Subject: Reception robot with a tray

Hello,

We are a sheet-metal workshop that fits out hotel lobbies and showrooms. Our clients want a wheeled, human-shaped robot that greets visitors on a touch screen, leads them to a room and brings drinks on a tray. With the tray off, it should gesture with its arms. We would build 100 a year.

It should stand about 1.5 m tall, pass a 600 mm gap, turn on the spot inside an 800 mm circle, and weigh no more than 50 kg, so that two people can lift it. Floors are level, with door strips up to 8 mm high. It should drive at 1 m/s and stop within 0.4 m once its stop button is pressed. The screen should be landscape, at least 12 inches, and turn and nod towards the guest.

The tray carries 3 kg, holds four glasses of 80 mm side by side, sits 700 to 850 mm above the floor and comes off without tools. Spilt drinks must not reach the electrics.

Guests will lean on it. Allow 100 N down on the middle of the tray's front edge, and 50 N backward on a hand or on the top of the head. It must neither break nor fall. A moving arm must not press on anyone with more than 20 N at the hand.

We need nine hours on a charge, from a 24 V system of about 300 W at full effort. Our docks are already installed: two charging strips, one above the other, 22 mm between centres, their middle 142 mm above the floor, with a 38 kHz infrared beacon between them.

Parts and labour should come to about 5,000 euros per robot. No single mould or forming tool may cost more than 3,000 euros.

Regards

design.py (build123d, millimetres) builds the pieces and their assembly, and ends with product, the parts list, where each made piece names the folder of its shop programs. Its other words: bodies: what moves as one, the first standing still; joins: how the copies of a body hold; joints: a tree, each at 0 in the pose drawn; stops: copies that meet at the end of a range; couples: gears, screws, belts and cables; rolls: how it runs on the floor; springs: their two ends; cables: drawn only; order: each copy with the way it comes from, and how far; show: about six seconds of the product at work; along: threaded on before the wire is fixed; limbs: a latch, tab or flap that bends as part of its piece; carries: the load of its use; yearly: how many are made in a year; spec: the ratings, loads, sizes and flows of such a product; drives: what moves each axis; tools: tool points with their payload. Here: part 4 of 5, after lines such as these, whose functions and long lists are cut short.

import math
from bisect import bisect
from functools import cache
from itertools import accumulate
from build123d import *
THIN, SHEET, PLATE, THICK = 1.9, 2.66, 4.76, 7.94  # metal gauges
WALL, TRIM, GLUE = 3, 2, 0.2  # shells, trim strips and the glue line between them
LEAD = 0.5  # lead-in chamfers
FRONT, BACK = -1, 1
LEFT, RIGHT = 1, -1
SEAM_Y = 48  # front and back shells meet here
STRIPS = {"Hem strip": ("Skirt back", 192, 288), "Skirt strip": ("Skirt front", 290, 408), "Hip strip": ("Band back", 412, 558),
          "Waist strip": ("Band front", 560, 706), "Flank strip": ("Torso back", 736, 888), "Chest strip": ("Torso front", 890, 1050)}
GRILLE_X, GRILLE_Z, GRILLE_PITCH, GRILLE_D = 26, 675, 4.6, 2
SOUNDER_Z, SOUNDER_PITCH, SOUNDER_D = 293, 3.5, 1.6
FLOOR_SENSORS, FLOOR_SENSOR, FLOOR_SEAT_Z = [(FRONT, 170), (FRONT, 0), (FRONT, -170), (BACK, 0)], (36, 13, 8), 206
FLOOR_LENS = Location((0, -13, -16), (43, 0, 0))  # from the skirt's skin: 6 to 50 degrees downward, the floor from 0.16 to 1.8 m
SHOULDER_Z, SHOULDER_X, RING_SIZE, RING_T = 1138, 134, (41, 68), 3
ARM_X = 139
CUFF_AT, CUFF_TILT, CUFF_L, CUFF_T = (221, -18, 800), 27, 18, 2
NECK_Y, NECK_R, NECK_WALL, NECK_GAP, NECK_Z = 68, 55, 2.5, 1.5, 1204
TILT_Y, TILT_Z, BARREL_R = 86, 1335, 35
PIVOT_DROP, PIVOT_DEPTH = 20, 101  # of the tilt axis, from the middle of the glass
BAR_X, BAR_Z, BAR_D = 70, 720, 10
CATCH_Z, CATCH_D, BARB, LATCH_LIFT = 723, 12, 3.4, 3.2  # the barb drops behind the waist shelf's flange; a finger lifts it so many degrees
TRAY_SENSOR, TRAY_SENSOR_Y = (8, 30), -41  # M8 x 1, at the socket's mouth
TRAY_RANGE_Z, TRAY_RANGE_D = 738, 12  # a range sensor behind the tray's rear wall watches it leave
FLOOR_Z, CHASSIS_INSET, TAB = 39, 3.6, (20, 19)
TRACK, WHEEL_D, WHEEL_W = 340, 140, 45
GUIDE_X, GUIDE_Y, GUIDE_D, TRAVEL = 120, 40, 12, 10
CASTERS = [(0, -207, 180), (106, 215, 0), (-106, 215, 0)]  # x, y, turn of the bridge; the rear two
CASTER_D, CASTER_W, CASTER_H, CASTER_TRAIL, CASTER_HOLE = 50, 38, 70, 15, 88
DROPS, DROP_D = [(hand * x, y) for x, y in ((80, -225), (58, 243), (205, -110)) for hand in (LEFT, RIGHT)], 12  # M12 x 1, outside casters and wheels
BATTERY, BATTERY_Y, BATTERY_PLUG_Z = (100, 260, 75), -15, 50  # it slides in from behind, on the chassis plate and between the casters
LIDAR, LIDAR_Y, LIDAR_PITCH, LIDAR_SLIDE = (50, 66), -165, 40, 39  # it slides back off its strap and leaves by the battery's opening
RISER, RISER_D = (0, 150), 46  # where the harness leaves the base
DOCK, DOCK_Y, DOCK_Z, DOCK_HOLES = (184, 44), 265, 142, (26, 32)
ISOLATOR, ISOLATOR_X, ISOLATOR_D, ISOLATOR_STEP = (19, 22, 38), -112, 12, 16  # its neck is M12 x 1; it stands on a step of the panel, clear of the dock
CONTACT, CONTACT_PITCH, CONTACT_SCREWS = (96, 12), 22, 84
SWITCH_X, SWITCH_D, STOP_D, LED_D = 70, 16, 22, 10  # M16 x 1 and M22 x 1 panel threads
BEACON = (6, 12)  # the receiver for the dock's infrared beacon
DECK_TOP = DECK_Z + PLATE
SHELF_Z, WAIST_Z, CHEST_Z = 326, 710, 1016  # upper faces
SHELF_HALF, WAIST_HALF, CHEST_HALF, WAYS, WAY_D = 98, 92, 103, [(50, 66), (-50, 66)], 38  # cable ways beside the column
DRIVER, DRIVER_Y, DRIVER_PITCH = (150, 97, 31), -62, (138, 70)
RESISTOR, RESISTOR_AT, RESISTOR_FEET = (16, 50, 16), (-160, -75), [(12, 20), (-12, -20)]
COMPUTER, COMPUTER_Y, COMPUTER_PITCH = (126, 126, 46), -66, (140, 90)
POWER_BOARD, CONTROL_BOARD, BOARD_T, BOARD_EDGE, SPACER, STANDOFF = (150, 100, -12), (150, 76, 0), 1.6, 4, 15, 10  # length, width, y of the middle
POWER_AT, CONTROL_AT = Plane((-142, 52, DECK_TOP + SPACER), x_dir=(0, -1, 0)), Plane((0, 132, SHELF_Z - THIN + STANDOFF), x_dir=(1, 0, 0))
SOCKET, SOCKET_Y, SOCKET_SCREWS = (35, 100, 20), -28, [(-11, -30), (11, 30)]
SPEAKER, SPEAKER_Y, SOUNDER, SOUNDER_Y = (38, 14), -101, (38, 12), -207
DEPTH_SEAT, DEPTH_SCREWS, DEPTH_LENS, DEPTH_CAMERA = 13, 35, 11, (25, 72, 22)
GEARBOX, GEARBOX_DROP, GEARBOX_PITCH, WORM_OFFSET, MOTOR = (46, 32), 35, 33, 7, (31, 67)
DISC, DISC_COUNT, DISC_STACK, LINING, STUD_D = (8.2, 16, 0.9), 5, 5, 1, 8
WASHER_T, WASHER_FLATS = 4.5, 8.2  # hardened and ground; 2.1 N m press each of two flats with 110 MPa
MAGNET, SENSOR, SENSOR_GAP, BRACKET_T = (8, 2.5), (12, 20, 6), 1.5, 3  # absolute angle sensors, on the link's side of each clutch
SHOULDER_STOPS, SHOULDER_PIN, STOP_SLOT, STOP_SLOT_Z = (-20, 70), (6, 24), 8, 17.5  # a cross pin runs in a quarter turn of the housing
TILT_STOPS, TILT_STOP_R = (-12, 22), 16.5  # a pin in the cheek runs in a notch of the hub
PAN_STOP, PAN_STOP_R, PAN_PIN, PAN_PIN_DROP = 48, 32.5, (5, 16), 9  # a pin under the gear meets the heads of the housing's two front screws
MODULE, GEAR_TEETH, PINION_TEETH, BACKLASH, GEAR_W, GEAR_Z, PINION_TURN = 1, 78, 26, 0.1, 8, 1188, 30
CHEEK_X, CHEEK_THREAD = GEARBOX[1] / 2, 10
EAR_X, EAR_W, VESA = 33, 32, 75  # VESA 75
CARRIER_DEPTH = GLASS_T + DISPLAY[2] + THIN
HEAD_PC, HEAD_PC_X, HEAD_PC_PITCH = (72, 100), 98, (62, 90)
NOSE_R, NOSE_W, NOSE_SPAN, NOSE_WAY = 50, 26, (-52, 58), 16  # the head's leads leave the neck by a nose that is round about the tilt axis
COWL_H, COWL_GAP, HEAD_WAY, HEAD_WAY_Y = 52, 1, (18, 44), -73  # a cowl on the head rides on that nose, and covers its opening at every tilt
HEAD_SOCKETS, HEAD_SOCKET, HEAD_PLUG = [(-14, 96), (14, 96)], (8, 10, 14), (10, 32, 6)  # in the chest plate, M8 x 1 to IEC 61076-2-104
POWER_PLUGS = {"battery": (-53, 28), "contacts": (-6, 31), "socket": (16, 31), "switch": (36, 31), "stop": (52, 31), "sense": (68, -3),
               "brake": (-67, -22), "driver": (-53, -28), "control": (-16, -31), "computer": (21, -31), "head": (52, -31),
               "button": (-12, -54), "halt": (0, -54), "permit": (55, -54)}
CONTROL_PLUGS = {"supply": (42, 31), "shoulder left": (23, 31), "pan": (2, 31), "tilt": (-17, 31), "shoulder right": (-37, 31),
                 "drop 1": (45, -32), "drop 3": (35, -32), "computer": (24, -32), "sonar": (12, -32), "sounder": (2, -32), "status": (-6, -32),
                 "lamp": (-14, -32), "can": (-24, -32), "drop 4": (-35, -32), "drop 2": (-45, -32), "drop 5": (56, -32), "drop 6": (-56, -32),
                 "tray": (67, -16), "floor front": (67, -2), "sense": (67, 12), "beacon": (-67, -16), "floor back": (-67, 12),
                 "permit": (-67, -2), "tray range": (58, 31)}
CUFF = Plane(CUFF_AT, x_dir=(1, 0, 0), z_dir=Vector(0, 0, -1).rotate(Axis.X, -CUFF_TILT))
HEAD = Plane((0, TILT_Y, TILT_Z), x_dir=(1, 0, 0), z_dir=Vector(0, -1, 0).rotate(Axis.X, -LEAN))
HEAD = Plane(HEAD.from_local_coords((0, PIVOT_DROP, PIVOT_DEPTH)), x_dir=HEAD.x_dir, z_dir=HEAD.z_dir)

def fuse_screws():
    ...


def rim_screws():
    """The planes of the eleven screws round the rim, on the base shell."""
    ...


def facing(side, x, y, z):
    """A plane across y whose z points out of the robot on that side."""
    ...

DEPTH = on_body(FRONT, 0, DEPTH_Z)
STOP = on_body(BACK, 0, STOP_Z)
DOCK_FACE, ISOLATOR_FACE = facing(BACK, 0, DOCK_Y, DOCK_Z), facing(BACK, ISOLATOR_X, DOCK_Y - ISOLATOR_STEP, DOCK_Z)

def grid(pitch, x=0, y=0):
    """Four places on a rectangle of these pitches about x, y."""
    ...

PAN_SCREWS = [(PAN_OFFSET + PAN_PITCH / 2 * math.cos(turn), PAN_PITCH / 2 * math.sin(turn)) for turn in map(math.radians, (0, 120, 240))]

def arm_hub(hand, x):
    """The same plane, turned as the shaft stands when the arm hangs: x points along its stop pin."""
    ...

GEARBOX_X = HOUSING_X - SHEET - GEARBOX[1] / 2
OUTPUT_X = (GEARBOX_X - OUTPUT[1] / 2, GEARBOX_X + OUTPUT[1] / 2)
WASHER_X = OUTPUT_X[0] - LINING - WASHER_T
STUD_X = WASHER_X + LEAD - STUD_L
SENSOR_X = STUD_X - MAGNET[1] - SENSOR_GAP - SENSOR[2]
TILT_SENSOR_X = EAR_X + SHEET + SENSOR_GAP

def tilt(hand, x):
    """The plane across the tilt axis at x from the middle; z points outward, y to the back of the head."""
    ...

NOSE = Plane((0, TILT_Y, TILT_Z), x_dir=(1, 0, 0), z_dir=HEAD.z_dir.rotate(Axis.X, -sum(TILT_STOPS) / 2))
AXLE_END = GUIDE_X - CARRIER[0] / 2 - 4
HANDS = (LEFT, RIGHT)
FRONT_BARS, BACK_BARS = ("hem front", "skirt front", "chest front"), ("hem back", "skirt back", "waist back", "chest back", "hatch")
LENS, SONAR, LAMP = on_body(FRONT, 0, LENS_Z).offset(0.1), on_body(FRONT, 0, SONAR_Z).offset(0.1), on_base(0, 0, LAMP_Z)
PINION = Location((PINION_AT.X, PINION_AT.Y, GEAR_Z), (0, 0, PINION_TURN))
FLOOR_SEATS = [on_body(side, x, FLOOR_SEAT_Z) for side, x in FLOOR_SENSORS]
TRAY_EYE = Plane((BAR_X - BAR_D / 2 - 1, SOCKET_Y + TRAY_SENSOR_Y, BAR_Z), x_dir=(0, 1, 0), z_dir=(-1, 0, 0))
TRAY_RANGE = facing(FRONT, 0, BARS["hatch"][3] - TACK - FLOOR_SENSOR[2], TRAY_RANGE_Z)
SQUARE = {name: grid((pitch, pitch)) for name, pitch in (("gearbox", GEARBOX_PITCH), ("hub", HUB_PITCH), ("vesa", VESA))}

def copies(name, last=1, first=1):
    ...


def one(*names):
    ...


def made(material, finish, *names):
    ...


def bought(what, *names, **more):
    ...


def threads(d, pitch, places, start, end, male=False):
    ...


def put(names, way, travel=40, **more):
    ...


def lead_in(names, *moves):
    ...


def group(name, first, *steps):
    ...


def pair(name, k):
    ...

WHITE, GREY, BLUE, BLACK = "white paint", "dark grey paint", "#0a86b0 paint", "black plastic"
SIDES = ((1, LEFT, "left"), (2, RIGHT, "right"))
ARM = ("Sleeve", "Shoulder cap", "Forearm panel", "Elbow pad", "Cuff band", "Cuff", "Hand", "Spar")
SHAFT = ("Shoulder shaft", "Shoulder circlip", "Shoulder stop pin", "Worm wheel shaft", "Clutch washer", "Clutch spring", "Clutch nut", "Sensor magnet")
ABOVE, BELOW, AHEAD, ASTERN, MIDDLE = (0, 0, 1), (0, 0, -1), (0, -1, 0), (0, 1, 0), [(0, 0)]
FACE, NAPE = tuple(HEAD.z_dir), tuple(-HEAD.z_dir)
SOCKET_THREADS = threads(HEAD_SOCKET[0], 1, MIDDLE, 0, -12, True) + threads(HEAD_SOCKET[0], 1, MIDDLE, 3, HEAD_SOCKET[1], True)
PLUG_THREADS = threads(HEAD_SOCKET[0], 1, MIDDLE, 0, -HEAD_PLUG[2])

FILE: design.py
pieces = {
    **made("mild steel S235", "black powder", "Chassis plate", "Rim tab", "Caster bridge", "Battery post", "Column foot", "Column", "Computer shelf", "Waist shelf", "Gusset", "Chest plate", "Shoulder frame"),
    **made("mild steel S235", "zinc steel", "Axle clamp", "Strap"),
    **made("hardened shaft steel", "steel", "Guide rod"),
    **made("alloy steel 42CrMo4", "blackened steel", "Shoulder shaft", "Tilt pin"),
    **made("steel C45", "blackened steel", "Pinion", "Clutch washer", "Clutch plate"),
    **made("stainless steel 420", "stainless steel", "Tray bar"),  # hardened and tempered to a yield of at least 700 MPa
    **made("spring steel", "steel", "Suspension spring"),
    **made("aluminium 5052-H32", "aluminium", "Deck", "Spar left", "Spar right", "Display carrier", "Neck cheek", "Tilt hub", "Axle beam"),
    **made("aluminium 5052-H32", "black anodised aluminium", "Head bracket", "Clutch bracket"),
    **made("aluminium 6061-T6", "aluminium", "Post", "Wheel carrier", "Shoulder housing", "Neck housing", "Neck shaft"),
    **made("brass C360", "brass", "Neck gear"),
    **made("brass C260", "nickel", "Charging contact"),
    **made("acetal (POM)", "white plastic", "Stop sleeve", "Tray socket"),
    **made("ABS", WHITE, "Base shell", "Skirt front", "Skirt back", "Torso front", "Torso back", "Hatch", "Tray", "Head rim"),
    **made("ABS", "dark grey plastic", "Base rim", "Base lid", "Band front", "Band back", "Head back"),
    **made("ABS", BLACK, "Camera bezel", "Sonar bezel"),
    **made("acrylic", "#19c3ee plastic", "Base lens", "Status lens"),
    **made("PA6", WHITE, "Sleeve left", "Sleeve right"),
    **made("PA12", WHITE, "Collar front", "Collar back", "Fuse cover", *[f"{name} {side}" for name in ("Shoulder cap", "Forearm panel", "Elbow pad", "Cuff band", "Hand") for _, _, side in SIDES]),
    **made("PA12", GREY, "Wheel arch", "Dock panel", "Depth bezel", "Neck cover left", "Neck cover right", "Tray console", "Battery lid", "Head cowl", "Hatch gutter"),
    **made("PA12", BLUE, "Wheel cap", "Shoulder ring", "Cuff left", "Cuff right"),
    **made("PA12", "yellow paint", "Stop bezel"),
    **made("PA12", "grey plastic", "Hem bar front", "Hem bar back", "Skirt bar front", "Skirt bar back", "Waist bar back", "Chest bar front", "Chest bar back", "Hatch bar", "Sounder cup"),
    **made("PA12", "grey plastic", *STRIPS, "Floor sensor seat", "Sensor bracket", "Tray latch", "Hatch seat", "Fuse frame"),
    **made("FR4", "green", "Power board", "Control board"),
    **bought("hub motor 5.5 inch, 24 V 100 W, with 1024 line encoder", "Hub motor axle", finish="steel", grams=1100),
    **bought("hub motor 5.5 inch, 24 V 100 W, with 1024 line encoder", "Hub motor wheel", finish="black rubber", grams=1200),
    **bought("twin wheel castor 50, stem M10 with hexagon", "Caster stem", finish="zinc steel", grams=50, threads=threads(10, 1.5, MIDDLE, CASTER_H, CASTER_H + 15, True)),
    **bought("twin wheel castor 50, stem M10 with hexagon", "Caster fork", "Caster wheel", finish=BLACK, grams=80),
    **bought("linear ball bushing LM12LUU", "Linear bearing", finish="steel", grams=80),
    **bought("rubber buffer sleeve 12 x 22, cut to length", "Buffer", finish="black rubber", material="rubber NR", grams=5),
    **bought("foam strip 20 x 7, self-adhesive, with a slip film, cut to length", "Battery foam", "Battery pad", finish="black rubber", material="foam", grams=2),
    **bought("open grommet for a hole of 46 in plate of 5", "Deck grommet", finish="black rubber", material="rubber EPDM", grams=4),
    **bought("open grommet for a hole of 38 in plate of 5", "Plate grommet", finish="black rubber", material="rubber EPDM", grams=3),
    **bought("open grommet for a hole of 38 in sheet of 2", "Shelf grommet", finish="black rubber", material="rubber EPDM", grams=3),
    **bought("lithium battery pack 24 V 20 Ah with protection board and thermistor", "Battery", finish="blue plastic", grams=3400),
    **bought("push-pull circuit breaker and isolator, 32 V DC 25 A, neck M12 x 1", "Battery isolator", finish=BLACK, grams=30, threads=threads(ISOLATOR_D, 1, MIDDLE, 0, 10, True)),
    **bought("panel nut M12 x 1", "Isolator nut", finish="nickel", grams=1, threads=threads(ISOLATOR_D, 1, MIDDLE, 0, 3)),
    **bought("lidar 905 nm, 270 degrees, USB 5 V 2.5 W", "Lidar", finish=BLACK, grams=130, threads=threads(3, 0.5, [(LIDAR_PITCH / 2, 0), (-LIDAR_PITCH / 2, 0)], 0, 7)),
    **bought("infrared drop sensor M12 x 1, 5 V", "Drop sensor", finish="nickel", grams=20, threads=threads(DROP_D, 1, MIDDLE, 0, 42, True)),
    **bought("time-of-flight range sensor, 8 x 8 zones over 45 degrees, CAN, 5 V 0.6 W", "Floor sensor", "Tray range sensor", finish=BLACK, grams=4),
    **bought("infrared receiver 38 kHz, 5 V", "Beacon receiver", finish=BLACK, grams=1),
    **bought("inductive sensor M8 x 1, 5 V, normally closed", "Tray sensor", finish="nickel", grams=10, threads=threads(TRAY_SENSOR[0], 1, MIDDLE, 0, TRAY_SENSOR[1], True)),
    **bought("absolute magnetic angle sensor, 12 bit, 5 V, output 0 to 3.3 V", "Angle sensor", finish=BLACK, grams=3),
    **bought("MAGNET 8x2.5", "Sensor magnet"),
    **bought("aluminium-housed resistor 1 ohm, size HS50", "Brake resistor", finish="brass", grams=32),
    **bought("two-channel hub motor driver 24 V 2 x 15 A, CAN", "Wheel driver", finish="black anodised aluminium", grams=430),
    **bought("fanless computer 24 V 20 W, with audio amplifier", "Navigation computer", finish="black anodised aluminium", grams=950),
    **bought("ARM computer 12 V 8 W with heat sink", "Head computer", finish="green", grams=130),
    **bought("touch display 13.3 inch, 12 V 8 W, bonded to its cover glass", "Display", finish="#08080a plastic", grams=1150,
             threads=threads(4, 0.7, grid((VESA, VESA), 0, -PIVOT_DROP), THIN - CARRIER_DEPTH, THIN - CARRIER_DEPTH + 7)
             + threads(3, 0.5, grid(HEAD_PC_PITCH, HEAD_PC_X), THIN - CARRIER_DEPTH, THIN - CARRIER_DEPTH + 7)),
    **bought("line of four microphones, USB", "Microphone array", finish="green", grams=20),
    **bought("camera module 2 MP, USB", "Face camera", finish=BLACK, grams=15),
    **bought("depth camera with three lenses, USB", "Depth camera", finish=BLACK, grams=75),
    **bought("ultrasonic sensor 40 kHz, 5 V", "Ultrasonic sensor", finish=BLACK, grams=10),
    **bought("loudspeaker 38, 4 ohm 3 W", "Speaker", finish=BLACK, grams=30),
    **bought("sounder 5 V", "Sounder", finish=BLACK, grams=12),
    **bought("LED lamp 5 V 0.3 W, blue", "Lamp", finish="#19c3ee plastic", grams=3),
    **bought("self-adhesive label 60 x 40, printed: No brake. On ramps carry or strap down", "Ramp label", finish="yellow plastic", grams=1),
    **bought("latching push switch M16, 24 V 5 A", "Main switch", finish="stainless steel", grams=18, threads=threads(SWITCH_D, 1, MIDDLE, 0, -12, True)),
    **bought("charging socket GX16, 2 poles, 7 A", "Charging socket", finish="nickel", grams=14, threads=threads(SWITCH_D, 1, MIDDLE, 0, -12, True)),
    **bought("panel socket M8, 3 poles, 4 A", "Head power socket", finish="nickel", grams=6, threads=SOCKET_THREADS),
    **bought("moulded plug M8, 3 poles, 4 A, on its lead", "Head power plug", finish=BLACK, grams=6, threads=PLUG_THREADS),
    **bought("panel socket M8, 4 poles, screened", "Head data socket", finish="nickel", grams=6, threads=SOCKET_THREADS),
    **bought("moulded plug M8, 4 poles, screened, on its lead", "Head data plug", finish=BLACK, grams=6, threads=PLUG_THREADS),
    **bought("panel nut M16 x 1", "Panel nut", finish="nickel", grams=3, threads=threads(SWITCH_D, 1, MIDDLE, 0, 3)),
    **bought("latching mushroom stop button 22, two closed contacts, 24 V 5 A", "Stop button", finish="red plastic", grams=45, threads=threads(STOP_D, 1, MIDDLE, 0, -12, True)),
    **bought("panel nut M22 x 1", "Stop button nut", finish=BLACK, grams=2, threads=threads(STOP_D, 1, MIDDLE, 0, 4)),
    **bought("worm gear motor 24 V 15 W, 200:1, with encoder", "Worm gearmotor", finish="zinc", grams=340, threads=threads(4, 0.7, SQUARE["gearbox"], -CHEEK_X, CHEEK_X)),
    **bought("worm gear motor 24 V 15 W, 200:1, with encoder", "Worm wheel shaft", "Tilt wheel shaft", finish="steel", grams=50),
    **bought("spur gear motor 37, 24 V 8 W, 100:1, with encoder", "Pan motor", finish="steel", grams=205, threads=threads(3, 0.5, PAN_SCREWS, 0, -5)),
    **bought("spur gear motor 37, 24 V 8 W, 100:1, with encoder", "Pan motor shaft", finish="steel", grams=7),
    **bought("BEARING 6902", "Shoulder bearing inner", "Shoulder bearing outer"),
    **bought("BEARING 608", "Tilt bearing inner", "Tilt bearing outer"),
    **bought("BEARING 6900", "Clutch bearing inner", "Clutch bearing outer"),
    **bought("friction washer 10 x 17.5 x 1, dry sintered bronze", "Friction washer", finish="bronze", material="sintered bronze"),
    **bought("five disc springs DIN 2093 A16 in series, 6.25 free", "Clutch spring", finish="blackened steel", material="spring steel"),
    **bought("hardened dowel ISO 8734 6 x 24", "Shoulder stop pin", finish="steel", material="bearing steel 100Cr6"),
    **bought("shim washer 8 x 12 x 1.5", "Tilt shim", finish="steel", material="mild steel S235"),
    **bought("spacer tube 4.3 x 8 x 4", "Arm spacer", finish="zinc steel", material="mild steel S235"),
    **bought("thick washer DIN 7349, 6.4 x 17 x 3", "Guide washer", finish="zinc steel", material="mild steel S235"),
    **bought("large washer ISO 7093, 4.3 x 12", "Rim washer", finish="blackened steel", material="mild steel S235"),
    **bought("ISO7040 M8", "Clutch nut"),
    **bought("ISO4035 M8x1", "Tray sensor nut"),
    **bought("ball bearing 6806-2RS", "Neck bearing inner", "Neck bearing outer", finish="steel", grams=13),
    **bought("circlip DIN 471 15 x 1", "Shoulder circlip", finish="blackened steel", material="spring steel", flexible=True),
    **bought("circlip DIN 471 30 x 1.5", "Neck circlip", finish="blackened steel", material="spring steel", flexible=True),
    **bought("hexagon spacer M3 x 15, male and female", "Spacer", finish="brass", grams=2, threads=threads(3, 0.5, MIDDLE, 0, -4, True) + threads(3, 0.5, MIDDLE, SPACER, SPACER - 6)),
    **bought("ORING 7.5x1.5", "Tray O-ring"),
    **bought("INSERT M4x8", "Insert"),
    **bought("CLINCH M4", "Clinch nut"),
    **bought("STANDOFF M3x10", "Standoff"),
    **bought("ISO2338 5x16", "Pan stop pin", "Tilt stop pin"),
    **bought("hexagon weld nut DIN 929 M10", "Caster nut", finish="black powder", material="mild steel S235", grams=9, threads=threads(10, 1.5, MIDDLE, 0, 8)),
    **bought("ISO4035 M12x1", "Drop sensor nut"),
    **bought("ISO4762 M6x20", "Beam screw"),
    **bought("ISO4762 M6x16", "Post screw"),
    **bought("ISO4762 M5x16", "Clamp screw"),
    **bought("ISO4762 M5x12", "Foot screw"),
    **bought("ISO4762 M4x25", "Socket screw"),
    **bought("ISO4762 M4x16", "Shoulder screw"),
    **bought("ISO4762 M4x14", "Arm screw"),
    **bought("ISO4762 M4x12", "Hand screw"),
    **bought("ISO4762 M4x10", "Front shell screw", "Cover screw", "Battery lid screw"),
    **bought("ISO4762 M4x8", "Driver screw", "Neck housing screw"),
    **bought("ISO4762 M3x10", "Neck cover screw"),
    **bought("ISO4762 M3x8", "Ring screw", "Resistor screw"),
    **bought("ISO7380 M4x20", "Gear screw", "Cheek screw"),
    **bought("ISO7380 M4x12", "Rim screw", "Fuse cover screw", finish="blackened steel"),
    **bought("ISO7380 M4x10", "Bracket screw", "Ear screw", "Sensor screw", finish="blackened steel"),
    **bought("ISO7380 M4x8", "Clutch plate screw"),
    **bought("ISO7380 M4x6", "Computer screw", "Strap screw"),
    **bought("ISO7380 M3x12", "Head computer screw"),
    **bought("ISO7380 M3x6", "Lidar screw", "Board screw", "Pan motor screw"),
    **bought("ISO4026 M4x5", "Pinion set screw"),
    **bought("TAPPING 2.9x9.5", "Contact screw", "Carrier screw", "Head back screw", "Depth camera screw"),
}

bodies = {
    "base": one("Chassis plate"),
    "axle": one("Axle beam") + [copy for name in ("Wheel carrier", "Hub motor axle", "Axle clamp") for copy in copies(name, 2)]
    + [copy for name in ("Linear bearing", "Clamp screw", "Beam screw") for copy in copies(name, 4)],
    **{f"{side} wheel": [f"Hub motor wheel-{k}"] for k, _, side in SIDES},
    **{f"caster {part} {k}": [f"Caster {part}-{k}"] for k in (1, 2, 3) for part in ("fork", "wheel")},
    **{f"{side} arm": one(*[f"{name} {side}" for name in ARM]) + [f"{name}-{k}" for name in SHAFT]
       + copies("Friction washer", 2 * k, 2 * k - 1) + copies("Arm spacer", 4 * k, 4 * k - 3)
       + copies("Shoulder bearing inner", 2 * k, 2 * k - 1) + copies("Insert", 6 + 2 * k, 5 + 2 * k) + copies("Hand screw", 2 * k, 2 * k - 1) + copies("Arm screw", 4 * k, 4 * k - 3)
       for k, _, side in SIDES},
    "pinion": one("Pinion", "Pinion set screw", "Pan motor shaft"),
    "neck": one("Neck shaft", "Neck circlip", "Neck gear", "Pan stop pin", "Neck cover left", "Neck cover right") + copies("Neck bearing inner", 2) + copies("Gear screw", 4) + copies("Neck cheek", 2)
    + copies("Cheek screw", 8) + one("Tilt bearing outer", "Clutch bearing outer", "Tilt stop pin") + copies("Neck cover screw", 4) + ["Worm gearmotor-3", "Angle sensor-3"],
    "head": one("Tilt pin", "Head rim", "Display carrier", "Display", "Microphone array", "Head computer", "Head back", "Head cowl", "Head bracket", "Clutch bracket")
    + one("Tilt wheel shaft", "Tilt bearing inner", "Clutch bearing inner", "Tilt shim", "Tilt hub", "Clutch plate") + copies("Clutch plate screw", 2)
    + copies("Friction washer", 6, 5) + ["Clutch washer-3", "Clutch spring-3", "Clutch nut-3", "Sensor magnet-3"]
    + copies("Carrier screw", 4) + copies("Head computer screw", 4) + copies("Bracket screw", 4) + copies("Head back screw", 8) + copies("Ear screw", 2),
    "tray": one("Tray", "Tray latch") + copies("Tray console", 2) + copies("Tray bar", 2) + copies("Tray O-ring", 2),
}


def joined(how, host, guests):
    return [[guest, host if host[-1].isdigit() else f"{host}-1", how] for guest in guests]


# Welds are MIG fillets, and glue is a structural acrylic. Every machine screw is set with a removable thread locker.
# The frame is welded, and the bars are glued into their shells, in jigs that share the places of the cover screws.
joins = [
    *joined("weld", "Chassis plate", copies("Rim tab", 11) + copies("Caster bridge", 3) + copies("Battery post", 4)),
    *[[f"Caster nut-{k}", f"Caster bridge-{k}", "weld"] for k in (1, 2, 3)],
    *joined("weld", "Column", one("Column foot", "Computer shelf", "Waist shelf", "Gusset", "Chest plate")),
    *joined("weld", "Waist shelf", one("Gusset")),
    *joined("weld", "Chest plate", one("Shoulder frame")),
    *joined("glue", "Chassis plate", copies("Buffer", 4)),
    *[[f"Battery foam-{k}", f"Strap-{k}", "glue"] for k in (1, 2)],  # its own adhesive
    *[[f"Battery pad-{k}", f"Battery post-{k + 2}", "glue"] for k in (1, 2)],
    *joined("glue", "Base shell", copies("Wheel arch", 2) + copies("Wheel cap", 2) + one("Base rim", "Base lens", "Ramp label", "Dock panel", "Base lid")),
    *joined("glue", "Skirt front", one("Band front", "Hem bar front", "Skirt bar front", "Sounder cup", "Sonar bezel")),
    *joined("glue", "Skirt back", one("Band back", "Hem bar back", "Skirt bar back", "Fuse frame")),
    *joined("glue", "Torso front", one("Band front", "Collar front", "Chest bar front", "Depth bezel", "Status lens", "Camera bezel", "Hatch seat", "Hatch gutter")),
    *joined("glue", "Torso back", one("Collar back", "Waist bar back", "Chest bar back", "Stop bezel")),
    *joined("glue", "Hatch", one("Hatch bar")),
    *joined("glue", "Tray", copies("Tray console", 2) + one("Tray latch")),
    *[join for name, (shell, _, _) in STRIPS.items() for join in joined("glue", shell, copies(name, 2))],

    *joined("glue", "Skirt front", copies("Floor sensor seat", 3)),
    *joined("glue", "Skirt back", ["Floor sensor seat-4"]),
    *joined("glue", "Head back", one("Head cowl")),
    *[[f"Sensor magnet-{k}", host, "glue"] for k, host in enumerate(copies("Shoulder shaft", 2) + one("Head bracket"), 1)],
    # These sit in a bead of silicone, which is cut to change them
    *joined("glue", "Hatch bar", copies("Speaker", 2)),
    *joined("glue", "Sounder cup", one("Sounder")),
    *joined("glue", "Sonar bezel", one("Ultrasonic sensor")),
    *joined("glue", "Camera bezel", one("Face camera")),
    *joined("glue", "Base shell", ["Lamp-1"]),
    *joined("glue", "Status lens", ["Lamp-2"]),
    *joined("glue", "Dock panel", one("Beacon receiver")),
    # These sit on tape that peels off; caps and cuff bands come off to reach the screws of arms and hands
    *joined("glue", "Head rim", one("Display", "Microphone array")),
    *[[f"{name} {side}-1", f"Sleeve {side}-1", "glue"] for name in ("Shoulder cap", "Cuff band") for _, _, side in SIDES],
    *[[f"Floor sensor-{k}", f"Floor sensor seat-{k}", "glue"] for k in (1, 2, 3, 4)],
    *joined("glue", "Waist shelf", one("Tray range sensor")),
    *[[f"Angle sensor-{k}", host, "glue"] for k, host in enumerate(copies("Sensor bracket", 2) + one("Neck cover right"), 1)],
    # The inserts are knurled, and melted in hot
    *[join for k, host in enumerate(("Hem bar front", "Skirt bar front", "Chest bar front", "Hand left", "Hand right")) for join in joined("press", host, copies("Insert", 2 * k + 2, 2 * k + 1))],
    *joined("press", "Fuse frame", copies("Insert", 12, 11)),
    *joined("press", "Neck housing", copies("Neck bearing outer", 2)),
    *joined("press", "Neck shaft", ["Neck bearing inner-1"]),  # a push fit: its own balls hold it against the shaft's shoulder
    *joined("press", "Neck gear", one("Pan stop pin")),
    *joined("press", "Neck cheek-1", one("Clutch bearing outer")),
    *joined("press", "Neck cheek-2", one("Tilt bearing outer", "Tilt stop pin")),
    *joined("press", "Computer shelf", copies("Clinch nut", 6) + copies("Standoff", 4)),
    *[join for k, _, side in SIDES for join in (
        *joined("glue", f"Wheel carrier-{k}", copies("Linear bearing", 2 * k, 2 * k - 1)),  # retaining compound
        *joined("press", f"Shoulder housing-{k}", copies("Shoulder bearing outer", 2 * k, 2 * k - 1)),
        *joined("press", f"Shoulder shaft-{k}", copies("Shoulder bearing inner", 2 * k, 2 * k - 1) + [f"Shoulder stop pin-{k}"]),
        *joined("glue", f"Tray console-{k}", [f"Tray bar-{k}"]),
        *joined("glue", f"Sleeve {side}", one(*[f"{name} {side}" for name in ARM[2:4]]) + copies("Arm spacer", 4 * k, 4 * k - 3)),
        *joined("glue", f"Cuff band {side}", one(f"Cuff {side}")))],
]


def joint(name, kind, parent, child, origin, axis, **more):
    return {"name": name, "type": kind, "on": parent, "moves": child, "at": list(origin), "axis": list(axis), **more}


TRAY_OUT = 420
joints = [
    joint("suspension", "slide", "base", "axle", (0, 0, WHEEL_D / 2), ABOVE, range=[-TRAVEL, TRAVEL]),
    *[joint(f"{side} wheel", "hinge", "axle", f"{side} wheel", (hand * TRACK / 2, 0, WHEEL_D / 2), (1, 0, 0)) for _, hand, side in SIDES],
    *[joint(f"caster swivel {k}", "hinge", "base", f"caster fork {k}", (x, y, CASTER_H), ABOVE) for k, (x, y, _) in enumerate(CASTERS, 1)],
    *[joint(f"caster wheel {k}", "hinge", f"caster fork {k}", f"caster wheel {k}", (x, y + CASTER_TRAIL, CASTER_D / 2), (1, 0, 0)) for k, (x, y, _) in enumerate(CASTERS, 1)],
    joint("head pan", "hinge", "base", "neck", (0, NECK_Y, GEAR_Z), ABOVE, range=[-PAN_STOP, PAN_STOP]),  # the controller finds its zero at the stops, and keeps to 45
    joint("pan pinion", "hinge", "base", "pinion", PINION.position, ABOVE),
    joint("head tilt", "hinge", "neck", "head", (0, TILT_Y, TILT_Z), (-1, 0, 0), range=list(TILT_STOPS)),  # the controller keeps to -10 and 20
    joint("tray", "slide", "base", "tray", (0, SOCKET_Y, BAR_Z), AHEAD, range=[0, TRAY_OUT], comes_out=True, holds_by=one("Tray latch", "Waist shelf"),
          after={"tray latch": LATCH_LIFT}),
    # The hands lie round the tray's corners. The shoulders' bridges stay off until the tray sensor finds the socket empty and the range sensor
    # has seen nothing within TRAY_OUT for two seconds; they stop when something comes nearer, and keep to -15 and 60.
    # The robot drives only while both arms hang at rest.
    *[joint(f"{side} shoulder", "hinge", "base", f"{side} arm", (hand * ARM_X, SEAM_Y, SHOULDER_Z), (-1, 0, 0), range=list(SHOULDER_STOPS),
            after={"tray latch": LATCH_LIFT, "tray": TRAY_OUT}) for _, hand, side in SIDES],
]


def carrier_steps(k, hand, side):
    return [group(f"{side} carrier", [f"Wheel carrier-{k}"], put(copies("Linear bearing", 2 * k, 2 * k - 1), BELOW)), put([f"@{side} carrier"], ABOVE, 200)]


def wheel_steps(k, hand, side):
    return [put([f"Hub motor axle-{k}", f"Hub motor wheel-{k}"], BELOW, 150), put([f"Axle clamp-{k}"], BELOW, 80), put(copies("Clamp screw", 2 * k, 2 * k - 1), BELOW, 100)]


def shoulder_steps(k, hand, side):
    out, inward = (hand, 0, 0), (-hand, 0, 0)
    clutch = [(f"Friction washer-{2 * k}", OUTPUT_X[0]), (f"Clutch washer-{k}", WASHER_X + WASHER_T), (f"Clutch spring-{k}", WASHER_X),
              (f"Clutch nut-{k}", WASHER_X - DISC_STACK), (f"Sensor magnet-{k}", STUD_X)]
    # A tube through the empty inboard seat backs the outboard bearing's inner ring while the shaft is pressed in.
    # The inboard bearing follows under a sleeve that bears on both its rings, with hub and flange on a stepped nest.
    return [group(f"{side} shoulder", [f"Shoulder housing-{k}"], put(pair("Shoulder bearing", 2 * k), out), put([f"Shoulder shaft-{k}"], out, 100),
                  put(pair("Shoulder bearing", 2 * k - 1), inward, 70), put([f"Shoulder circlip-{k}"], inward, 60), put([f"Shoulder stop pin-{k}"], arm_hub(hand, 0).x_dir),
                  put([f"Friction washer-{2 * k - 1}"], inward, 60)),
            group(f"{side} gearmotor", [f"Worm gearmotor-{k}", f"Worm wheel shaft-{k}"], put([f"Sensor bracket-{k}"], inward), put(copies("Sensor screw", 2 * k, 2 * k - 1), inward)),
            put([f"@{side} gearmotor"], AHEAD, 320), put([f"@{side} shoulder"], out, 220), put(copies("Shoulder screw", 4 * k, 4 * k - 3), out, 200),
            *[lead_in([name], (hand * (STUD_X - x - LEAD), 0, 0), (0, -320, 0)) for name, x in clutch], put([f"Angle sensor-{k}"], AHEAD, 320)]


def strip_steps(*names):
    return [put([f"{name}-{k}"], (-hand, 0, 0)) for name in names for k, hand, _ in SIDES]


def floor_steps(*numbers):
    return [step for k in numbers for step in (group(f"floor sensor {k}", [f"Floor sensor seat-{k}"], put([f"Floor sensor-{k}"], Plane(FLOOR_SEATS[k - 1].location * FLOOR_LENS).z_dir)),
                                               lead_in([f"@floor sensor {k}"], FLOOR_SEATS[k - 1].z_dir * -5, (0, 0, -50)))]


def arm_steps(k, hand, side):
    out, inward, up_arm = (hand, 0, 0), (-hand, 0, 0), tuple(-CUFF.z_dir)
    curve = Vector(SPAR_SWING[0], 0).rotate(Axis.Z, SPAR_SWING[1])
    (x, y, z), (i, j, k_) = CUFF.from_local_coords((curve.X, curve.Y, -CUFF_L)), CUFF.z_dir.cross(CUFF.x_dir * curve.X + CUFF.y_dir * curve.Y).normalized()
    swing = {"at": [hand * x, y, z], "axis": [i, hand * j, hand * k_], "angle": SPAR_SWING[2]}
    return [group(f"{side} hand", f"Hand {side}", put(copies("Insert", 6 + 2 * k, 5 + 2 * k), inward), put(f"Cuff {side}", up_arm, 70), put(f"Cuff band {side}", up_arm, 70),
                  lead_in(f"Spar {side}", (-8 * hand, 0, 0), (0, 30, 60)), put(copies("Hand screw", 2 * k, 2 * k - 1), inward)),
            group(f"{side} arm", f"Sleeve {side}", put(copies("Arm spacer", 4 * k, 4 * k - 3), inward), put([f"@{side} hand"], (-hand, -2, -1), 80, turn=swing),
                  put(f"Forearm panel {side}", out, 60), put(f"Elbow pad {side}", ASTERN)),
            put([f"@{side} arm"], out, 150), put(copies("Arm screw", 4 * k, 4 * k - 3), out, 150), put(f"Shoulder cap {side}", out, 120)]


SPAR_SWING = (480, 130, 44)  # the spar slides into the sleeve on an arc: radius, direction of its centre, angle
order = [
    {"put": one("Chassis plate")},
    put(copies("Rim tab", 11) + copies("Caster bridge", 3) + copies("Battery post", 4), ABOVE), put(copies("Caster nut", 3), ABOVE), put(copies("Battery pad", 2), ASTERN),
    # A spanner reaches each caster's hexagon through its open bridge; once the base is shut, a crowfoot does from below.
    *[put([f"Caster {part}-{k}" for part in ("stem", "fork", "wheel")], BELOW, 90) for k in (1, 2, 3)],
    put(copies("Drop sensor", 6), BELOW, 60), put(copies("Drop sensor nut", 6), BELOW),
    put(copies("Guide rod", 4) + copies("Post", 2), ABOVE, 60), put(copies("Guide washer", 4), BELOW), put(copies("Post screw", 6), BELOW, 60), put(copies("Buffer", 4), ABOVE, 160),
    *[step for side in SIDES for step in carrier_steps(*side)],
    put("Axle beam", ABOVE, 80), put(copies("Beam screw", 4), ABOVE, 90),  # tightened with both carriers on their rods
    *[step for side in SIDES for step in wheel_steps(*side)],
    group("lidar", ["Strap-3"], put("Lidar", ABOVE), put(copies("Lidar screw", 2), BELOW, 90)),
    put(copies("Suspension spring", 4), ABOVE, 110), put(copies("Stop sleeve", 4), ABOVE, 110),
    *[step for k in (1, 2) for step in (group(f"strap {k}", [f"Strap-{k}"], put([f"Battery foam-{k}"], BELOW, 100)), put([f"@strap {k}"], ABOVE, 160))],
    put(["@lidar"], ABOVE, 160), put(copies("Strap screw", 6), ABOVE, 160),
    group("dock", "Dock panel", put(copies("Charging contact", 2), ASTERN), put(copies("Contact screw", 4), ASTERN), put(one("Main switch", "Charging socket"), ASTERN),
          put(copies("Panel nut", 2), AHEAD), put("Beacon receiver", AHEAD), put("Battery isolator", AHEAD, 60), put("Isolator nut", ASTERN)),
    group("base shell", "Base shell", put("Base rim", ABOVE, 140), put(["Wheel arch-1"], (1, 0, 0)), put(["Wheel arch-2"], (-1, 0, 0)), put(["Wheel cap-1"], (1, 0, 0)),
          put(["Wheel cap-2"], (-1, 0, 0)), put("Lamp", LAMP.z_dir), put("Base lens", LAMP.z_dir), put("Ramp label", ASTERN), put(["@dock"], ASTERN, 70)),
    put(["@base shell"], ABOVE, 170),
    *[put([f"Rim {part}-{k}"], plane.z_dir) for k, plane in enumerate(rim_screws(), 1) for part in ("washer", "screw")],
    put("Base lid", ABOVE),
    group("shelf", "Computer shelf", put(copies("Clinch nut", 4) + copies("Standoff", 4), BELOW), put(copies("Clinch nut", 6, 5), AHEAD)),
    group("column", "Column foot", put("Column", ABOVE), put(["@shelf"], ABOVE, 700), put("Gusset", AHEAD, 220), put("Waist shelf", ABOVE, 320), put("Chest plate", ABOVE),
          put("Shoulder frame", ABOVE), put(copies("Shelf grommet", 2) + copies("Plate grommet", 4), ABOVE)),
    group("deck", "Deck", put("Deck grommet", ABOVE), put(copies("Spacer", 4), ABOVE, 60), put("Brake resistor", ABOVE, 60), put(copies("Resistor screw", 2), ABOVE, 60),
          put(["@column"], ABOVE, 60), put(copies("Foot screw", 4), BELOW)),
    put(["@deck"], ABOVE), put(copies("Guide washer", 8, 5), ABOVE), put(copies("Post screw", 12, 7), ABOVE),
    lead_in("Wheel driver", (0, 0, 50), (0, -280, 0)), lead_in(copies("Driver screw", 4), (0, 0, 60), (0, -280, 0)),
    lead_in("Power board", (0, 0, 50), (-180, 0, 0)), put(copies("Board screw", 4), ABOVE),
    lead_in("Navigation computer", (0, 0, 40), (0, -280, 0)), put(copies("Computer screw", 4), ABOVE),
    lead_in("Control board", (0, 0, 40), (0, 180, 0)), put(copies("Board screw", 8, 5), ABOVE),
    group("socket", "Tray socket", put("Tray sensor", TRAY_EYE.z_dir), put("Tray sensor nut", TRAY_EYE.z_dir)),
    put(["@socket"], ABOVE), put(["Tray socket-2"], ABOVE), put(copies("Socket screw", 4), ABOVE), put("Tray range sensor", AHEAD),
    put(one("Head power socket", "Head data socket"), ABOVE),
    group("neck bearings", "Neck housing", put(pair("Neck bearing", 1), ABOVE)),
    lead_in(["@neck bearings"], (0, 0, -10), (0, 240, 0)), put(copies("Neck housing screw", 4), ABOVE),
    lead_in(one("Pan motor", "Pan motor shaft"), (0, 0, -24), (0, 240, 0)), put(copies("Pan motor screw", 3), ABOVE),
    put("Pinion", ABOVE), put("Pinion set screw", Vector(1, 0).rotate(Axis.Z, PINION_TURN)),
    *[step for side in SIDES for step in shoulder_steps(*side)],
    group("left cheek", "Neck cheek", put(pair("Clutch bearing", 1), (1, 0, 0))),
    group("right cheek", ["Neck cheek-2"], put(pair("Tilt bearing", 1), (-1, 0, 0)), put("Tilt stop pin", (-1, 0, 0))),
    group("gear", "Neck gear", put("Pan stop pin", BELOW)),
    group("neck", ["Worm gearmotor-3", "Tilt wheel shaft-1"],
          *[step for k, hand, side in SIDES for step in (put([f"@{side} cheek"], (hand, 0, 0)), put(copies("Cheek screw", 4 * k, 4 * k - 3), (hand, 0, 0)))],
          put("Tilt pin", (1, 0, 0), 70), put("Tilt shim", (-1, 0, 0)), put("Tilt hub", (-1, 0, 0)),
          *[put([name], (1, 0, 0)) for name in ("Friction washer-5", "Clutch plate-1", "Friction washer-6", "Clutch washer-3", "Clutch spring-3", "Clutch nut-3")],
          put("Neck shaft", BELOW), put(["@gear"], BELOW, 70), put(copies("Gear screw", 4), BELOW, 80)),
    # A tube through the empty lower seat backs the upper bearing while the neck goes in. A C-press draws the lower one in by both its rings, against the frame's top.
    put(["@neck"], ABOVE, 80), lead_in(pair("Neck bearing", 2), (0, 0, -20), (0, 240, 0)), put("Neck circlip", BELOW, 20),
    group("right cover", "Neck cover right", put(["Angle sensor-3"], (1, 0, 0), 50)),
    put("Neck cover left", (1, 0, 0), 80), put(["@right cover"], (-1, 0, 0), 80), *[put(copies("Neck cover screw", 2 * k, 2 * k - 1), (hand, 0, 0), 60) for k, hand, _ in SIDES],
    group("head back", "Head back", put("Head cowl", NAPE)),
    group("head", "Head rim", put("Display carrier", FACE), put(copies("Carrier screw", 4), FACE), put("Microphone array", FACE), put("Display", FACE),
          put("Head computer", NAPE), put(copies("Head computer screw", 4), NAPE), put(one("Head bracket", "Clutch bracket"), NAPE), put(copies("Bracket screw", 4), NAPE, 110),
          put(["@head back"], NAPE, 110), put(copies("Head back screw", 8), NAPE), put(["Sensor magnet-3"], (-1, 0, 0))),
    # A cord draws the head's two leads through the nose and the neck's bore as the head goes on.
    put(["@head"], FACE, 120), put(copies("Ear screw", 2), (-1, 0, 0), 50), put(copies("Clutch plate screw", 2), (1, 0, 0), 50),
    put(one("Head power plug", "Head data plug"), ABOVE, 20),
    *[step for k, hand, side in SIDES for step in (put([f"Shoulder ring-{k}"], (hand, 0, 0), 80), put(copies("Ring screw", 2 * k, 2 * k - 1), (hand, 0, 0), 120))],
    *[step for side in SIDES for step in arm_steps(*side)],
    # The shells go on and come off with head and arms in place.
    *[group(name, bar, put(copies("Insert", 2 * k + 2, 2 * k + 1), ASTERN)) for k, (name, bar) in enumerate(zip(FRONT_BARS, ("Hem bar front", "Skirt bar front", "Chest bar front")))],
    group("chest", "Torso front", put(["@chest front"], ASTERN, 260), put("Collar front", AHEAD, 120), put("Status lens", AHEAD), put(["Lamp-2"], ASTERN, 120),
          put("Camera bezel", LENS.z_dir), put("Face camera", -LENS.z_dir, 100), put("Depth bezel", ASTERN, 240), put("Depth camera", -DEPTH.z_dir, 60),
          put(copies("Depth camera screw", 2), -DEPTH.z_dir), *strip_steps("Chest strip")),
    group("front", "Skirt front", put(["@hem front"], ASTERN, 300), put(["@skirt front"], ASTERN, 300), put("Sounder cup", ASTERN, 300), put("Sounder", ASTERN, 300),
          put("Sonar bezel", SONAR.z_dir), put("Ultrasonic sensor", -SONAR.z_dir, 60), put("Band front", ASTERN, 320), put(["@chest"], (0, -3, 1), 340),
          put("Hatch gutter", ASTERN, 240), put("Hatch seat", ASTERN, 200), *strip_steps("Skirt strip", "Waist strip"), *floor_steps(1, 2, 3)),
    put(["@front"], AHEAD, 340),
    put(copies("Front shell screw", 6), ASTERN, 480),
    group("back", "Torso back", put(one("Waist bar back", "Chest bar back"), AHEAD, 160), put("Collar back", ASTERN, 120), put("Stop bezel", STOP.z_dir),
          put("Stop button", STOP.z_dir, 50), put("Stop button nut", -STOP.z_dir, 60), *strip_steps("Flank strip")),
    group("fuse frame", "Fuse frame", *[put([f"Insert-{k}"], plane.z_dir) for k, plane in enumerate(fuse_screws(), 11)]),
    group("back skirt", "Skirt back", put(one("Hem bar back", "Skirt bar back"), AHEAD, 220), put(["@fuse frame"], AHEAD, 220), put("Band back", AHEAD, 220),
          *strip_steps("Hem strip", "Hip strip"), *floor_steps(4)),
    put(["@back skirt"], ASTERN, 260), put(copies("Cover screw", 4), ASTERN, 70),
    put(["@back"], ASTERN, 260), put(copies("Cover screw", 8, 5), ASTERN, 60),
    group("hatch", "Hatch", put("Hatch bar", ASTERN, 90), put(copies("Speaker", 2), ASTERN, 70)),
    put(["@hatch"], AHEAD, 220), put(copies("Cover screw", 10, 9), AHEAD, 60),
    put("Fuse cover", ASTERN, 120), *[put([f"Fuse cover screw-{k}"], plane.z_dir) for k, plane in enumerate(fuse_screws(), 1)],
    # The battery goes in last, with the robot on its wheels and the isolator pulled. It is plugged in through the doorway.
    put("Battery", ASTERN, 430), put("Battery lid", ASTERN, 170), put(copies("Battery lid screw", 2), ASTERN, 60),
    group("tray", "Tray", put(copies("Tray console", 2) + one("Tray latch"), BELOW), put(copies("Tray bar", 2), ASTERN, 140), put(copies("Tray O-ring", 2), ASTERN)),
    put(["@tray"], AHEAD, 300),
]


def cable(d, finish, *way):
    """A cable along these corners, each rounded to 3.3 diameters. A body's name in the list: from here on it is tied to that body."""
    carrier, corners, through = "base", [], []
    for item in way:
        if isinstance(item, str):
            carrier = item
        else:
            corners.append((carrier, Vector(item)))
    runs = [(b - a).normalized() for (_, a), (_, b) in zip(corners, corners[1:])]
    for (carrier, corner), before, after in zip(corners, runs[:1] + runs, runs + runs[-1:]):
        reach = 3.3 * d * math.tan(math.radians(before.get_angle(after) / 2))
        ends = [(corner - before * reach, before), (corner + after * reach, after)] if reach > 0.5 else [(corner, after)]
        through += [[carrier, list(point), list(run)] for point, run in ends if carrier != SLACK]
    return {"d": d, "finish": finish, "through": through}


def upright(spot, *heights, middle=(0, 0)):
    return [(middle[0] + spot[0], middle[1] + spot[1], z) for z in heights]


def riser(spot, *heights):
    return upright(spot, *heights, middle=RISER)


def left_way(spot, *heights):
    return upright(spot, *heights, middle=WAYS[0])


def right_way(spot, *heights):
    return upright(spot, *heights, middle=WAYS[1])


def power(plug, z, pin=0):
    """Down from that height into a plug of the power board, or a pin so far beside its middle; control, computer and driver likewise."""
    x, y, top = POWER_AT.from_local_coords((POWER_PLUGS[plug][0] + pin, POWER_PLUGS[plug][1], BOARD_T + PLUG_H))
    return upright((x, y), z, top)


def control(plug, z):
    return upright(CONTROL_PLUGS[plug], z, CONTROL_AT.origin.Z + BOARD_T + PLUG_H, middle=tuple(CONTROL_AT.origin))


def computer(k, z):
    return upright((16 * k, COMPUTER_Y + COMPUTER[1] / 2 - 12), z, SHELF_Z + COMPUTER[2] + 3)


def driver(x, z):
    return upright((x, DRIVER_Y + 30), z, DECK_TOP + DRIVER[2] + 8)


def leaving(plane, depth, reach):
    """Out of the back of a part that sits in a shell."""
    return [plane.offset(-depth).origin, plane.offset(-depth - reach).origin]


def in_head(*points):
    return [HEAD.from_local_coords(point) for point in points]


def into_head(hand):
    """From its plug on the chest plate through the neck's bore, the nose and the cowl, and in a loop inside the head to its computer."""
    x, y, end = 3 * hand, HEAD_WAY_Y + 3 * hand, HEAD_PC_X - 14 * hand
    return [*upright(HEAD_SOCKETS[hand == LEFT], CHEST_Z + HEAD_SOCKET[1] + HEAD_PLUG[1] - HEAD_PLUG[2], 1065), (x, NECK_Y - 4, 1110),
            "neck", *upright((x, NECK_Y - 4), 1200, 1215), (x, 57, 1280), NOSE.from_local_coords((x, 0, 30)), NOSE.from_local_coords((x, 0, NOSE_R - NECK_WALL)),
            "head", *in_head((x, 4 - PIVOT_DROP, -24), (x, y, -26), (end, y, -26), (end, -HEAD_PC[1] / 2, -25))]


def floor_lead(k, way):
    """Out of one end of a floor sensor."""
    return [(FLOOR_SEATS[k].location * FLOOR_LENS * Location((way * x, 0, -FLOOR_SENSOR[2] / 2))).position for x in (FLOOR_SENSOR[0] / 2, FLOOR_SENSOR[0] / 2 + 14)]


SLACK, PLUG_H, MOTOR_END = "slack", 9, SHOULDER_Z - GEARBOX_DROP - MOTOR[1]
BATTERY_END, ISOLATOR_END = BATTERY_Y + BATTERY[1] / 2 + 4, ISOLATOR_FACE.origin.Y - WALL - ISOLATOR[2]
RED, DARK, PALE = "red rubber", "black rubber", "grey rubber"
# Rails
#   PACK   24 V, 25 A breaker  battery through the isolator on the dock panel, which leaves the whole robot dead
#   BAT    24 V, 20 A fuse     PACK; charged at 5 A at most from the dock contacts or the socket, each through a diode, and a 7.5 A fuse
#   LOGIC  24 V, 5 A fuse      BAT through the main switch: navigation computer (0.9 A), both converters and the stop chain
#   MOTOR  24 V, 15 A fuse     BAT through the 16 A relay K1, which closes on a PTC of 5.6 ohm; K2 bridges that once the rail has risen.
#                              On a short the PTC throttles itself to 1.5 W, and the controller, seeing no rail after 0.3 s, drops the stop chain
#   JOINTS 24 V, 7.5 A fuse    MOTOR through K5 to the control board, on cores of 0.75 mm2
#   12 V, 2 A                  converter on the power board: head computer, which feeds display and microphones
#   5 V, 1.5 A and 3.3 V       converters on the control board: controller, encoders, sensors, lamps, sounder
#   ground                     tied to the frame at one screw of the power board
# Drives and inputs
#   hub motors, Hall sensors, encoders     wheel driver on MOTOR: 15 A in the phases, 5 A each from the rail; commands by CAN; one cable each
#   shoulder, tilt and pan motors          four DRV8871 on JOINTS, limited to 1.5 A, the pan's to 0.9 A; six cores each: motor, 5 V, ground, encoder A and B
#   angle sensors of shoulders and tilt    control board, on a seventh core of their motor's cable
#   stop chain                             LOGIC, stop button, K3 and the latch K4 feed the coils of K5 and K1. K4 holds only while the controller's heartbeat
#                                          comes (0.1 s), and closes again only on its start pulse, after a touch of the screen; releasing the button starts nothing
#   stop button                            it, a hung controller or the loss of LOGIC drops K5 in 20 ms, which cuts arms and head and opens the wheel driver's stop input,
#                                          as the button's second contact does. The driver brakes at 2 m/s2, in 0.5 s and 0.25 m; K1 drops after 0.7 to 1.7 s
#                                          The controller sees the button and JOINTS, and MOTOR through the driver; it tries the chain at each start, so finds a stuck relay
#   standstill                             the driver holds each wheel with 1 N m, so that a push of 30 N rolls the robot before it leans onto its buffers
#   brakes                                 for level floors, so none that holds; the dropped K1 puts the brake resistor across MOTOR
#   charger, dock                          the charger's voltage opens the stop chain by relay K3; the controller senses both, and docks on the beacon receiver
#   floor sensors                          control board, by CAN, the front three in a chain: feet and stair edges. Above 0.3 m/s they must see 1 m of free floor
#   tray range sensor                      control board, by CAN: the tray, or anything else, in the way of the hands
#   drop, tray and ultrasonic sensors      control board, one plug each; so have both lamps and the sounder
#   lidar, cameras, speakers               navigation computer, by USB and its amplifier; serial line to the control board, Ethernet to the head
# Battery, dock contacts and brake resistor have single wires; every other cable has a core for each used pin of its plug.
# The cables are tied to the frame beside each plug and grommet; those to hub motors, drop sensors and shells have a plug in line and a service loop
cables = [
    cable(4.5, RED, *[(-4, y, FLOOR_Z + BATTERY_PLUG_Z) for y in (BATTERY_END, 185)], (-4, 185, 128), (ISOLATOR_X, 185, DOCK_Z - 6), (ISOLATOR_X, ISOLATOR_END, DOCK_Z - 6)),
    cable(4.5, RED, (ISOLATOR_X, ISOLATOR_END, DOCK_Z + 6), (ISOLATOR_X, 172, DOCK_Z + 6), *riser((-2, 7), DOCK_Z + 6, 306), *power("battery", 306, 3.6)),
    cable(4.5, DARK, *[(4, y, FLOOR_Z + BATTERY_PLUG_Z) for y in (BATTERY_END, 195)], (4, 195, 125), *riser((3, 7), 125, 312), *power("battery", 312, -3.6)),
    *[cable(2.6, finish, (0, DOCK_Y, DOCK_Z + z), *riser((x, 18), DOCK_Z + z, high), (-50, 165, high), (-80, 90, high), *power("contacts", high, -x))
      for finish, x, z, high in ((RED, 2, CONTACT_PITCH / 2, 246), (DARK, -2, -CONTACT_PITCH / 2, 241))],
    cable(4, DARK, *leaving(facing(BACK, -SWITCH_X, DOCK_Y, DOCK_Z), 18, 25), *riser((-9, 15), DOCK_Z, 251), (-50, 155, 251), (-75, 60, 251), *power("socket", 251)),
    cable(4, DARK, *leaving(facing(BACK, SWITCH_X, DOCK_Y, DOCK_Z), 30, 20), *riser((9, 15), DOCK_Z, 256), (-45, 150, 256), (-70, 40, 256), *power("switch", 256)),
    *[cable(6, DARK, "axle", (hand * AXLE_END, 0, WHEEL_D / 2), (hand * 80, 0, WHEEL_D / 2), SLACK, (hand * 84, 60, 130), "base", (hand * 70, 100, 138),
            *riser((hand * 12, -9), 138, 260), (hand * 45, 95, 260), *driver(hand * 45, 260)) for hand in HANDS],
    cable(7, RED, *power("driver", 272)[::-1], (-190, 40, 272), (-160, -32, 272), *driver(-15, 272)),
    cable(3, PALE, *driver(15, 282)[::-1], (-35, 15, 282), *right_way((11, 0), 282, 372), (-34, 88, 372), *control("can", 368)),
    *[cable(3, DARK, *upright(DROPS[k], FLOOR_Z + 31, 152), (hand * 92, -100, 152), (hand * 92, 105, 152), *riser((hand * 17, 1), 152, 286), *way((hand * 5, 10), 286, 360),
            *control(f"drop {k + 1}", 360)) for k, (hand, way) in enumerate(zip(HANDS, (left_way, right_way)))],
    *[cable(3, DARK, *upright(DROPS[k], FLOOR_Z + 31, 82), *upright((hand * 82, 232), 82, 120), *riser((hand * 15, 9), 120, 293),
            *way((-hand * 2, 11), 293, 364), *control(f"drop {k + 1}", 364)) for k, (hand, way) in enumerate(zip(HANDS, (left_way, right_way)), 2)],
    cable(3, DARK, *leaving(LAMP, 14, 16), (-40, -205, 149), (-40, -118, 149), *riser((-5, -4), 149, 300), (-34, 100, 300), *right_way((8, 7), 300, 380), (-33, 90, 380), *control("lamp", 380)),
    cable(4, PALE, (0, LIDAR_Y + LIDAR[0] / 2, 150), *riser((0, -15), 150, 276), (-34, 84, 276), *right_way((3, -10), 276, 400), *computer(-3, 400)),
    cable(6, RED, *power("control", 298)[::-1], (-150, 5, 298), (60, 5, 298), *left_way((10, 2), 298, 385), *control("supply", 385)),
    cable(4, RED, *power("computer", 290)[::-1], (40, 15, 290), *left_way((2, -11), 290, 400), *computer(3, 400)),
    cable(4, "yellow rubber", *leaving(STOP, 31.5, 16), (76, 92, 880), *left_way((10, -7), 820, 276), (45, 0, 276), *power("stop", 276)),
    cable(3, "yellow rubber", *leaving(STOP, 31.5, 16), (-76, 92, 880), *right_way((-11, 0), 820, 284), (-130, 45, 284), *power("button", 284)),
    cable(3, "yellow rubber", *power("halt", 250)[::-1], (-185, -45, 250), (-10, -55, 250), *driver(22, 250)),
    cable(3, PALE, *power("permit", 266)[::-1], (-104, 20, 266), (-104, 130, 266), (-104, 130, 364), *control("permit", 364)),
    cable(3, PALE, *power("sense", 260)[::-1], (108, 0, 260), (108, 144, 260), (108, 144, 362), *control("sense", 362)),
    *[cable(2.6, DARK, *[(RESISTOR_AT[0], RESISTOR_AT[1] + way * y, DECK_TOP + RESISTOR[2] / 2) for y in (RESISTOR[1] / 2, RESISTOR[1] / 2 + 12)],
            (RESISTOR_AT[0], RESISTOR_AT[1] + way * 37, 244), (-155, 90, 244), *power("brake", 244, 2 * way)) for way in (1, -1)],
    *[cable(3, DARK, *upright(DROPS[k], FLOOR_Z + 31, 158), (hand * 98, -100, 158), (hand * 98, 112, 158), *riser((hand * 10, 1), 156, 270), (hand * 104, 100, 270),
            (hand * 104, 100, 360), *control(f"drop {k + 1}", 360)) for k, hand in enumerate(HANDS, 4)],
    cable(3, DARK, DOCK_FACE.offset(-BEACON[1]).origin, *riser((-8, 7), DOCK_Z, 280), (-104, 116, 280), (-104, 116, 360), *control("beacon", 360)),
    *[cable(3, DARK, *floor_lead(k, -1), (hand * 100, -214, 198), *floor_lead(k + 1, 1)[::-1]) for k, hand in enumerate(HANDS)],
    cable(3, DARK, *floor_lead(0, 1), (170, -110, 250), (114, 130, 250), (114, 130, 366), *control("floor front", 366)),
    cable(3, DARK, *floor_lead(3, 1), (-92, 208, 200), (-98, 170, 215), (-104, 144, 280), (-104, 144, 360), *control("floor back", 360)),
    cable(3, DARK, *leaving(TRAY_EYE.reverse(), TRAY_SENSOR[1], 12), (22, 10, 730), *left_way((-2, -3), 730, 440), *control("tray", 400)),
    cable(3, DARK, *upright((0, TRAY_RANGE.origin.Y + FLOOR_SENSOR[2] / 2), TRAY_RANGE_Z + FLOOR_SENSOR[1] / 2, 762), (45, 10, 762), *left_way((3, 1), 762, 440),
          *control("tray range", 404)),
    *[cable(2, DARK, *upright((hand * (SENSOR_X + 3), SEAM_Y), SHOULDER_Z - SENSOR[1] / 2, 1095), (hand * 52, SEAM_Y - 12, MOTOR_END + 8),
            (hand * (GEARBOX_X - MOTOR[0] / 2), SEAM_Y + hand * WORM_OFFSET, MOTOR_END + 5)) for hand in HANDS],
    cable(2, DARK, "neck", *[tilt(RIGHT, TILT_SENSOR_X + 3).from_local_coords((0, y, 0)) for y in (-SENSOR[1] / 2, -SENSOR[1] / 2 - 10)], (-40, 68, 1238), (-30, 104, 1238),
          (-11, 104, 1238)),
    cable(3, DARK, *leaving(facing(FRONT, 0, SOUNDER_Y, SOUNDER_Z), SOUNDER[1], 12), (0, -150, 310), (30, 10, 310), *left_way((-11, 0), 310, 376), (33, 90, 376), *control("sounder", 376)),
    cable(3, DARK, *leaving(SONAR, 20, 15), (70, -100, 392), (78, 125, 392), *control("sonar", 392)),
    cable(3, PALE, *computer(2, 408)[::-1], (32, 70, 408), *control("computer", 408)),
    cable(4, PALE, *leaving(DEPTH, DEPTH_SEAT + DEPTH_CAMERA[2], 25), *computer(0, 430)),
    *[cable(3, DARK, *leaving(facing(FRONT, hand * GRILLE_X, SPEAKER_Y, GRILLE_Z), SPEAKER[1], 20), (hand * GRILLE_X, -50, 560), *[(x + 2 * hand, y, z) for x, y, z in computer(1, 440)])
      for hand in HANDS],
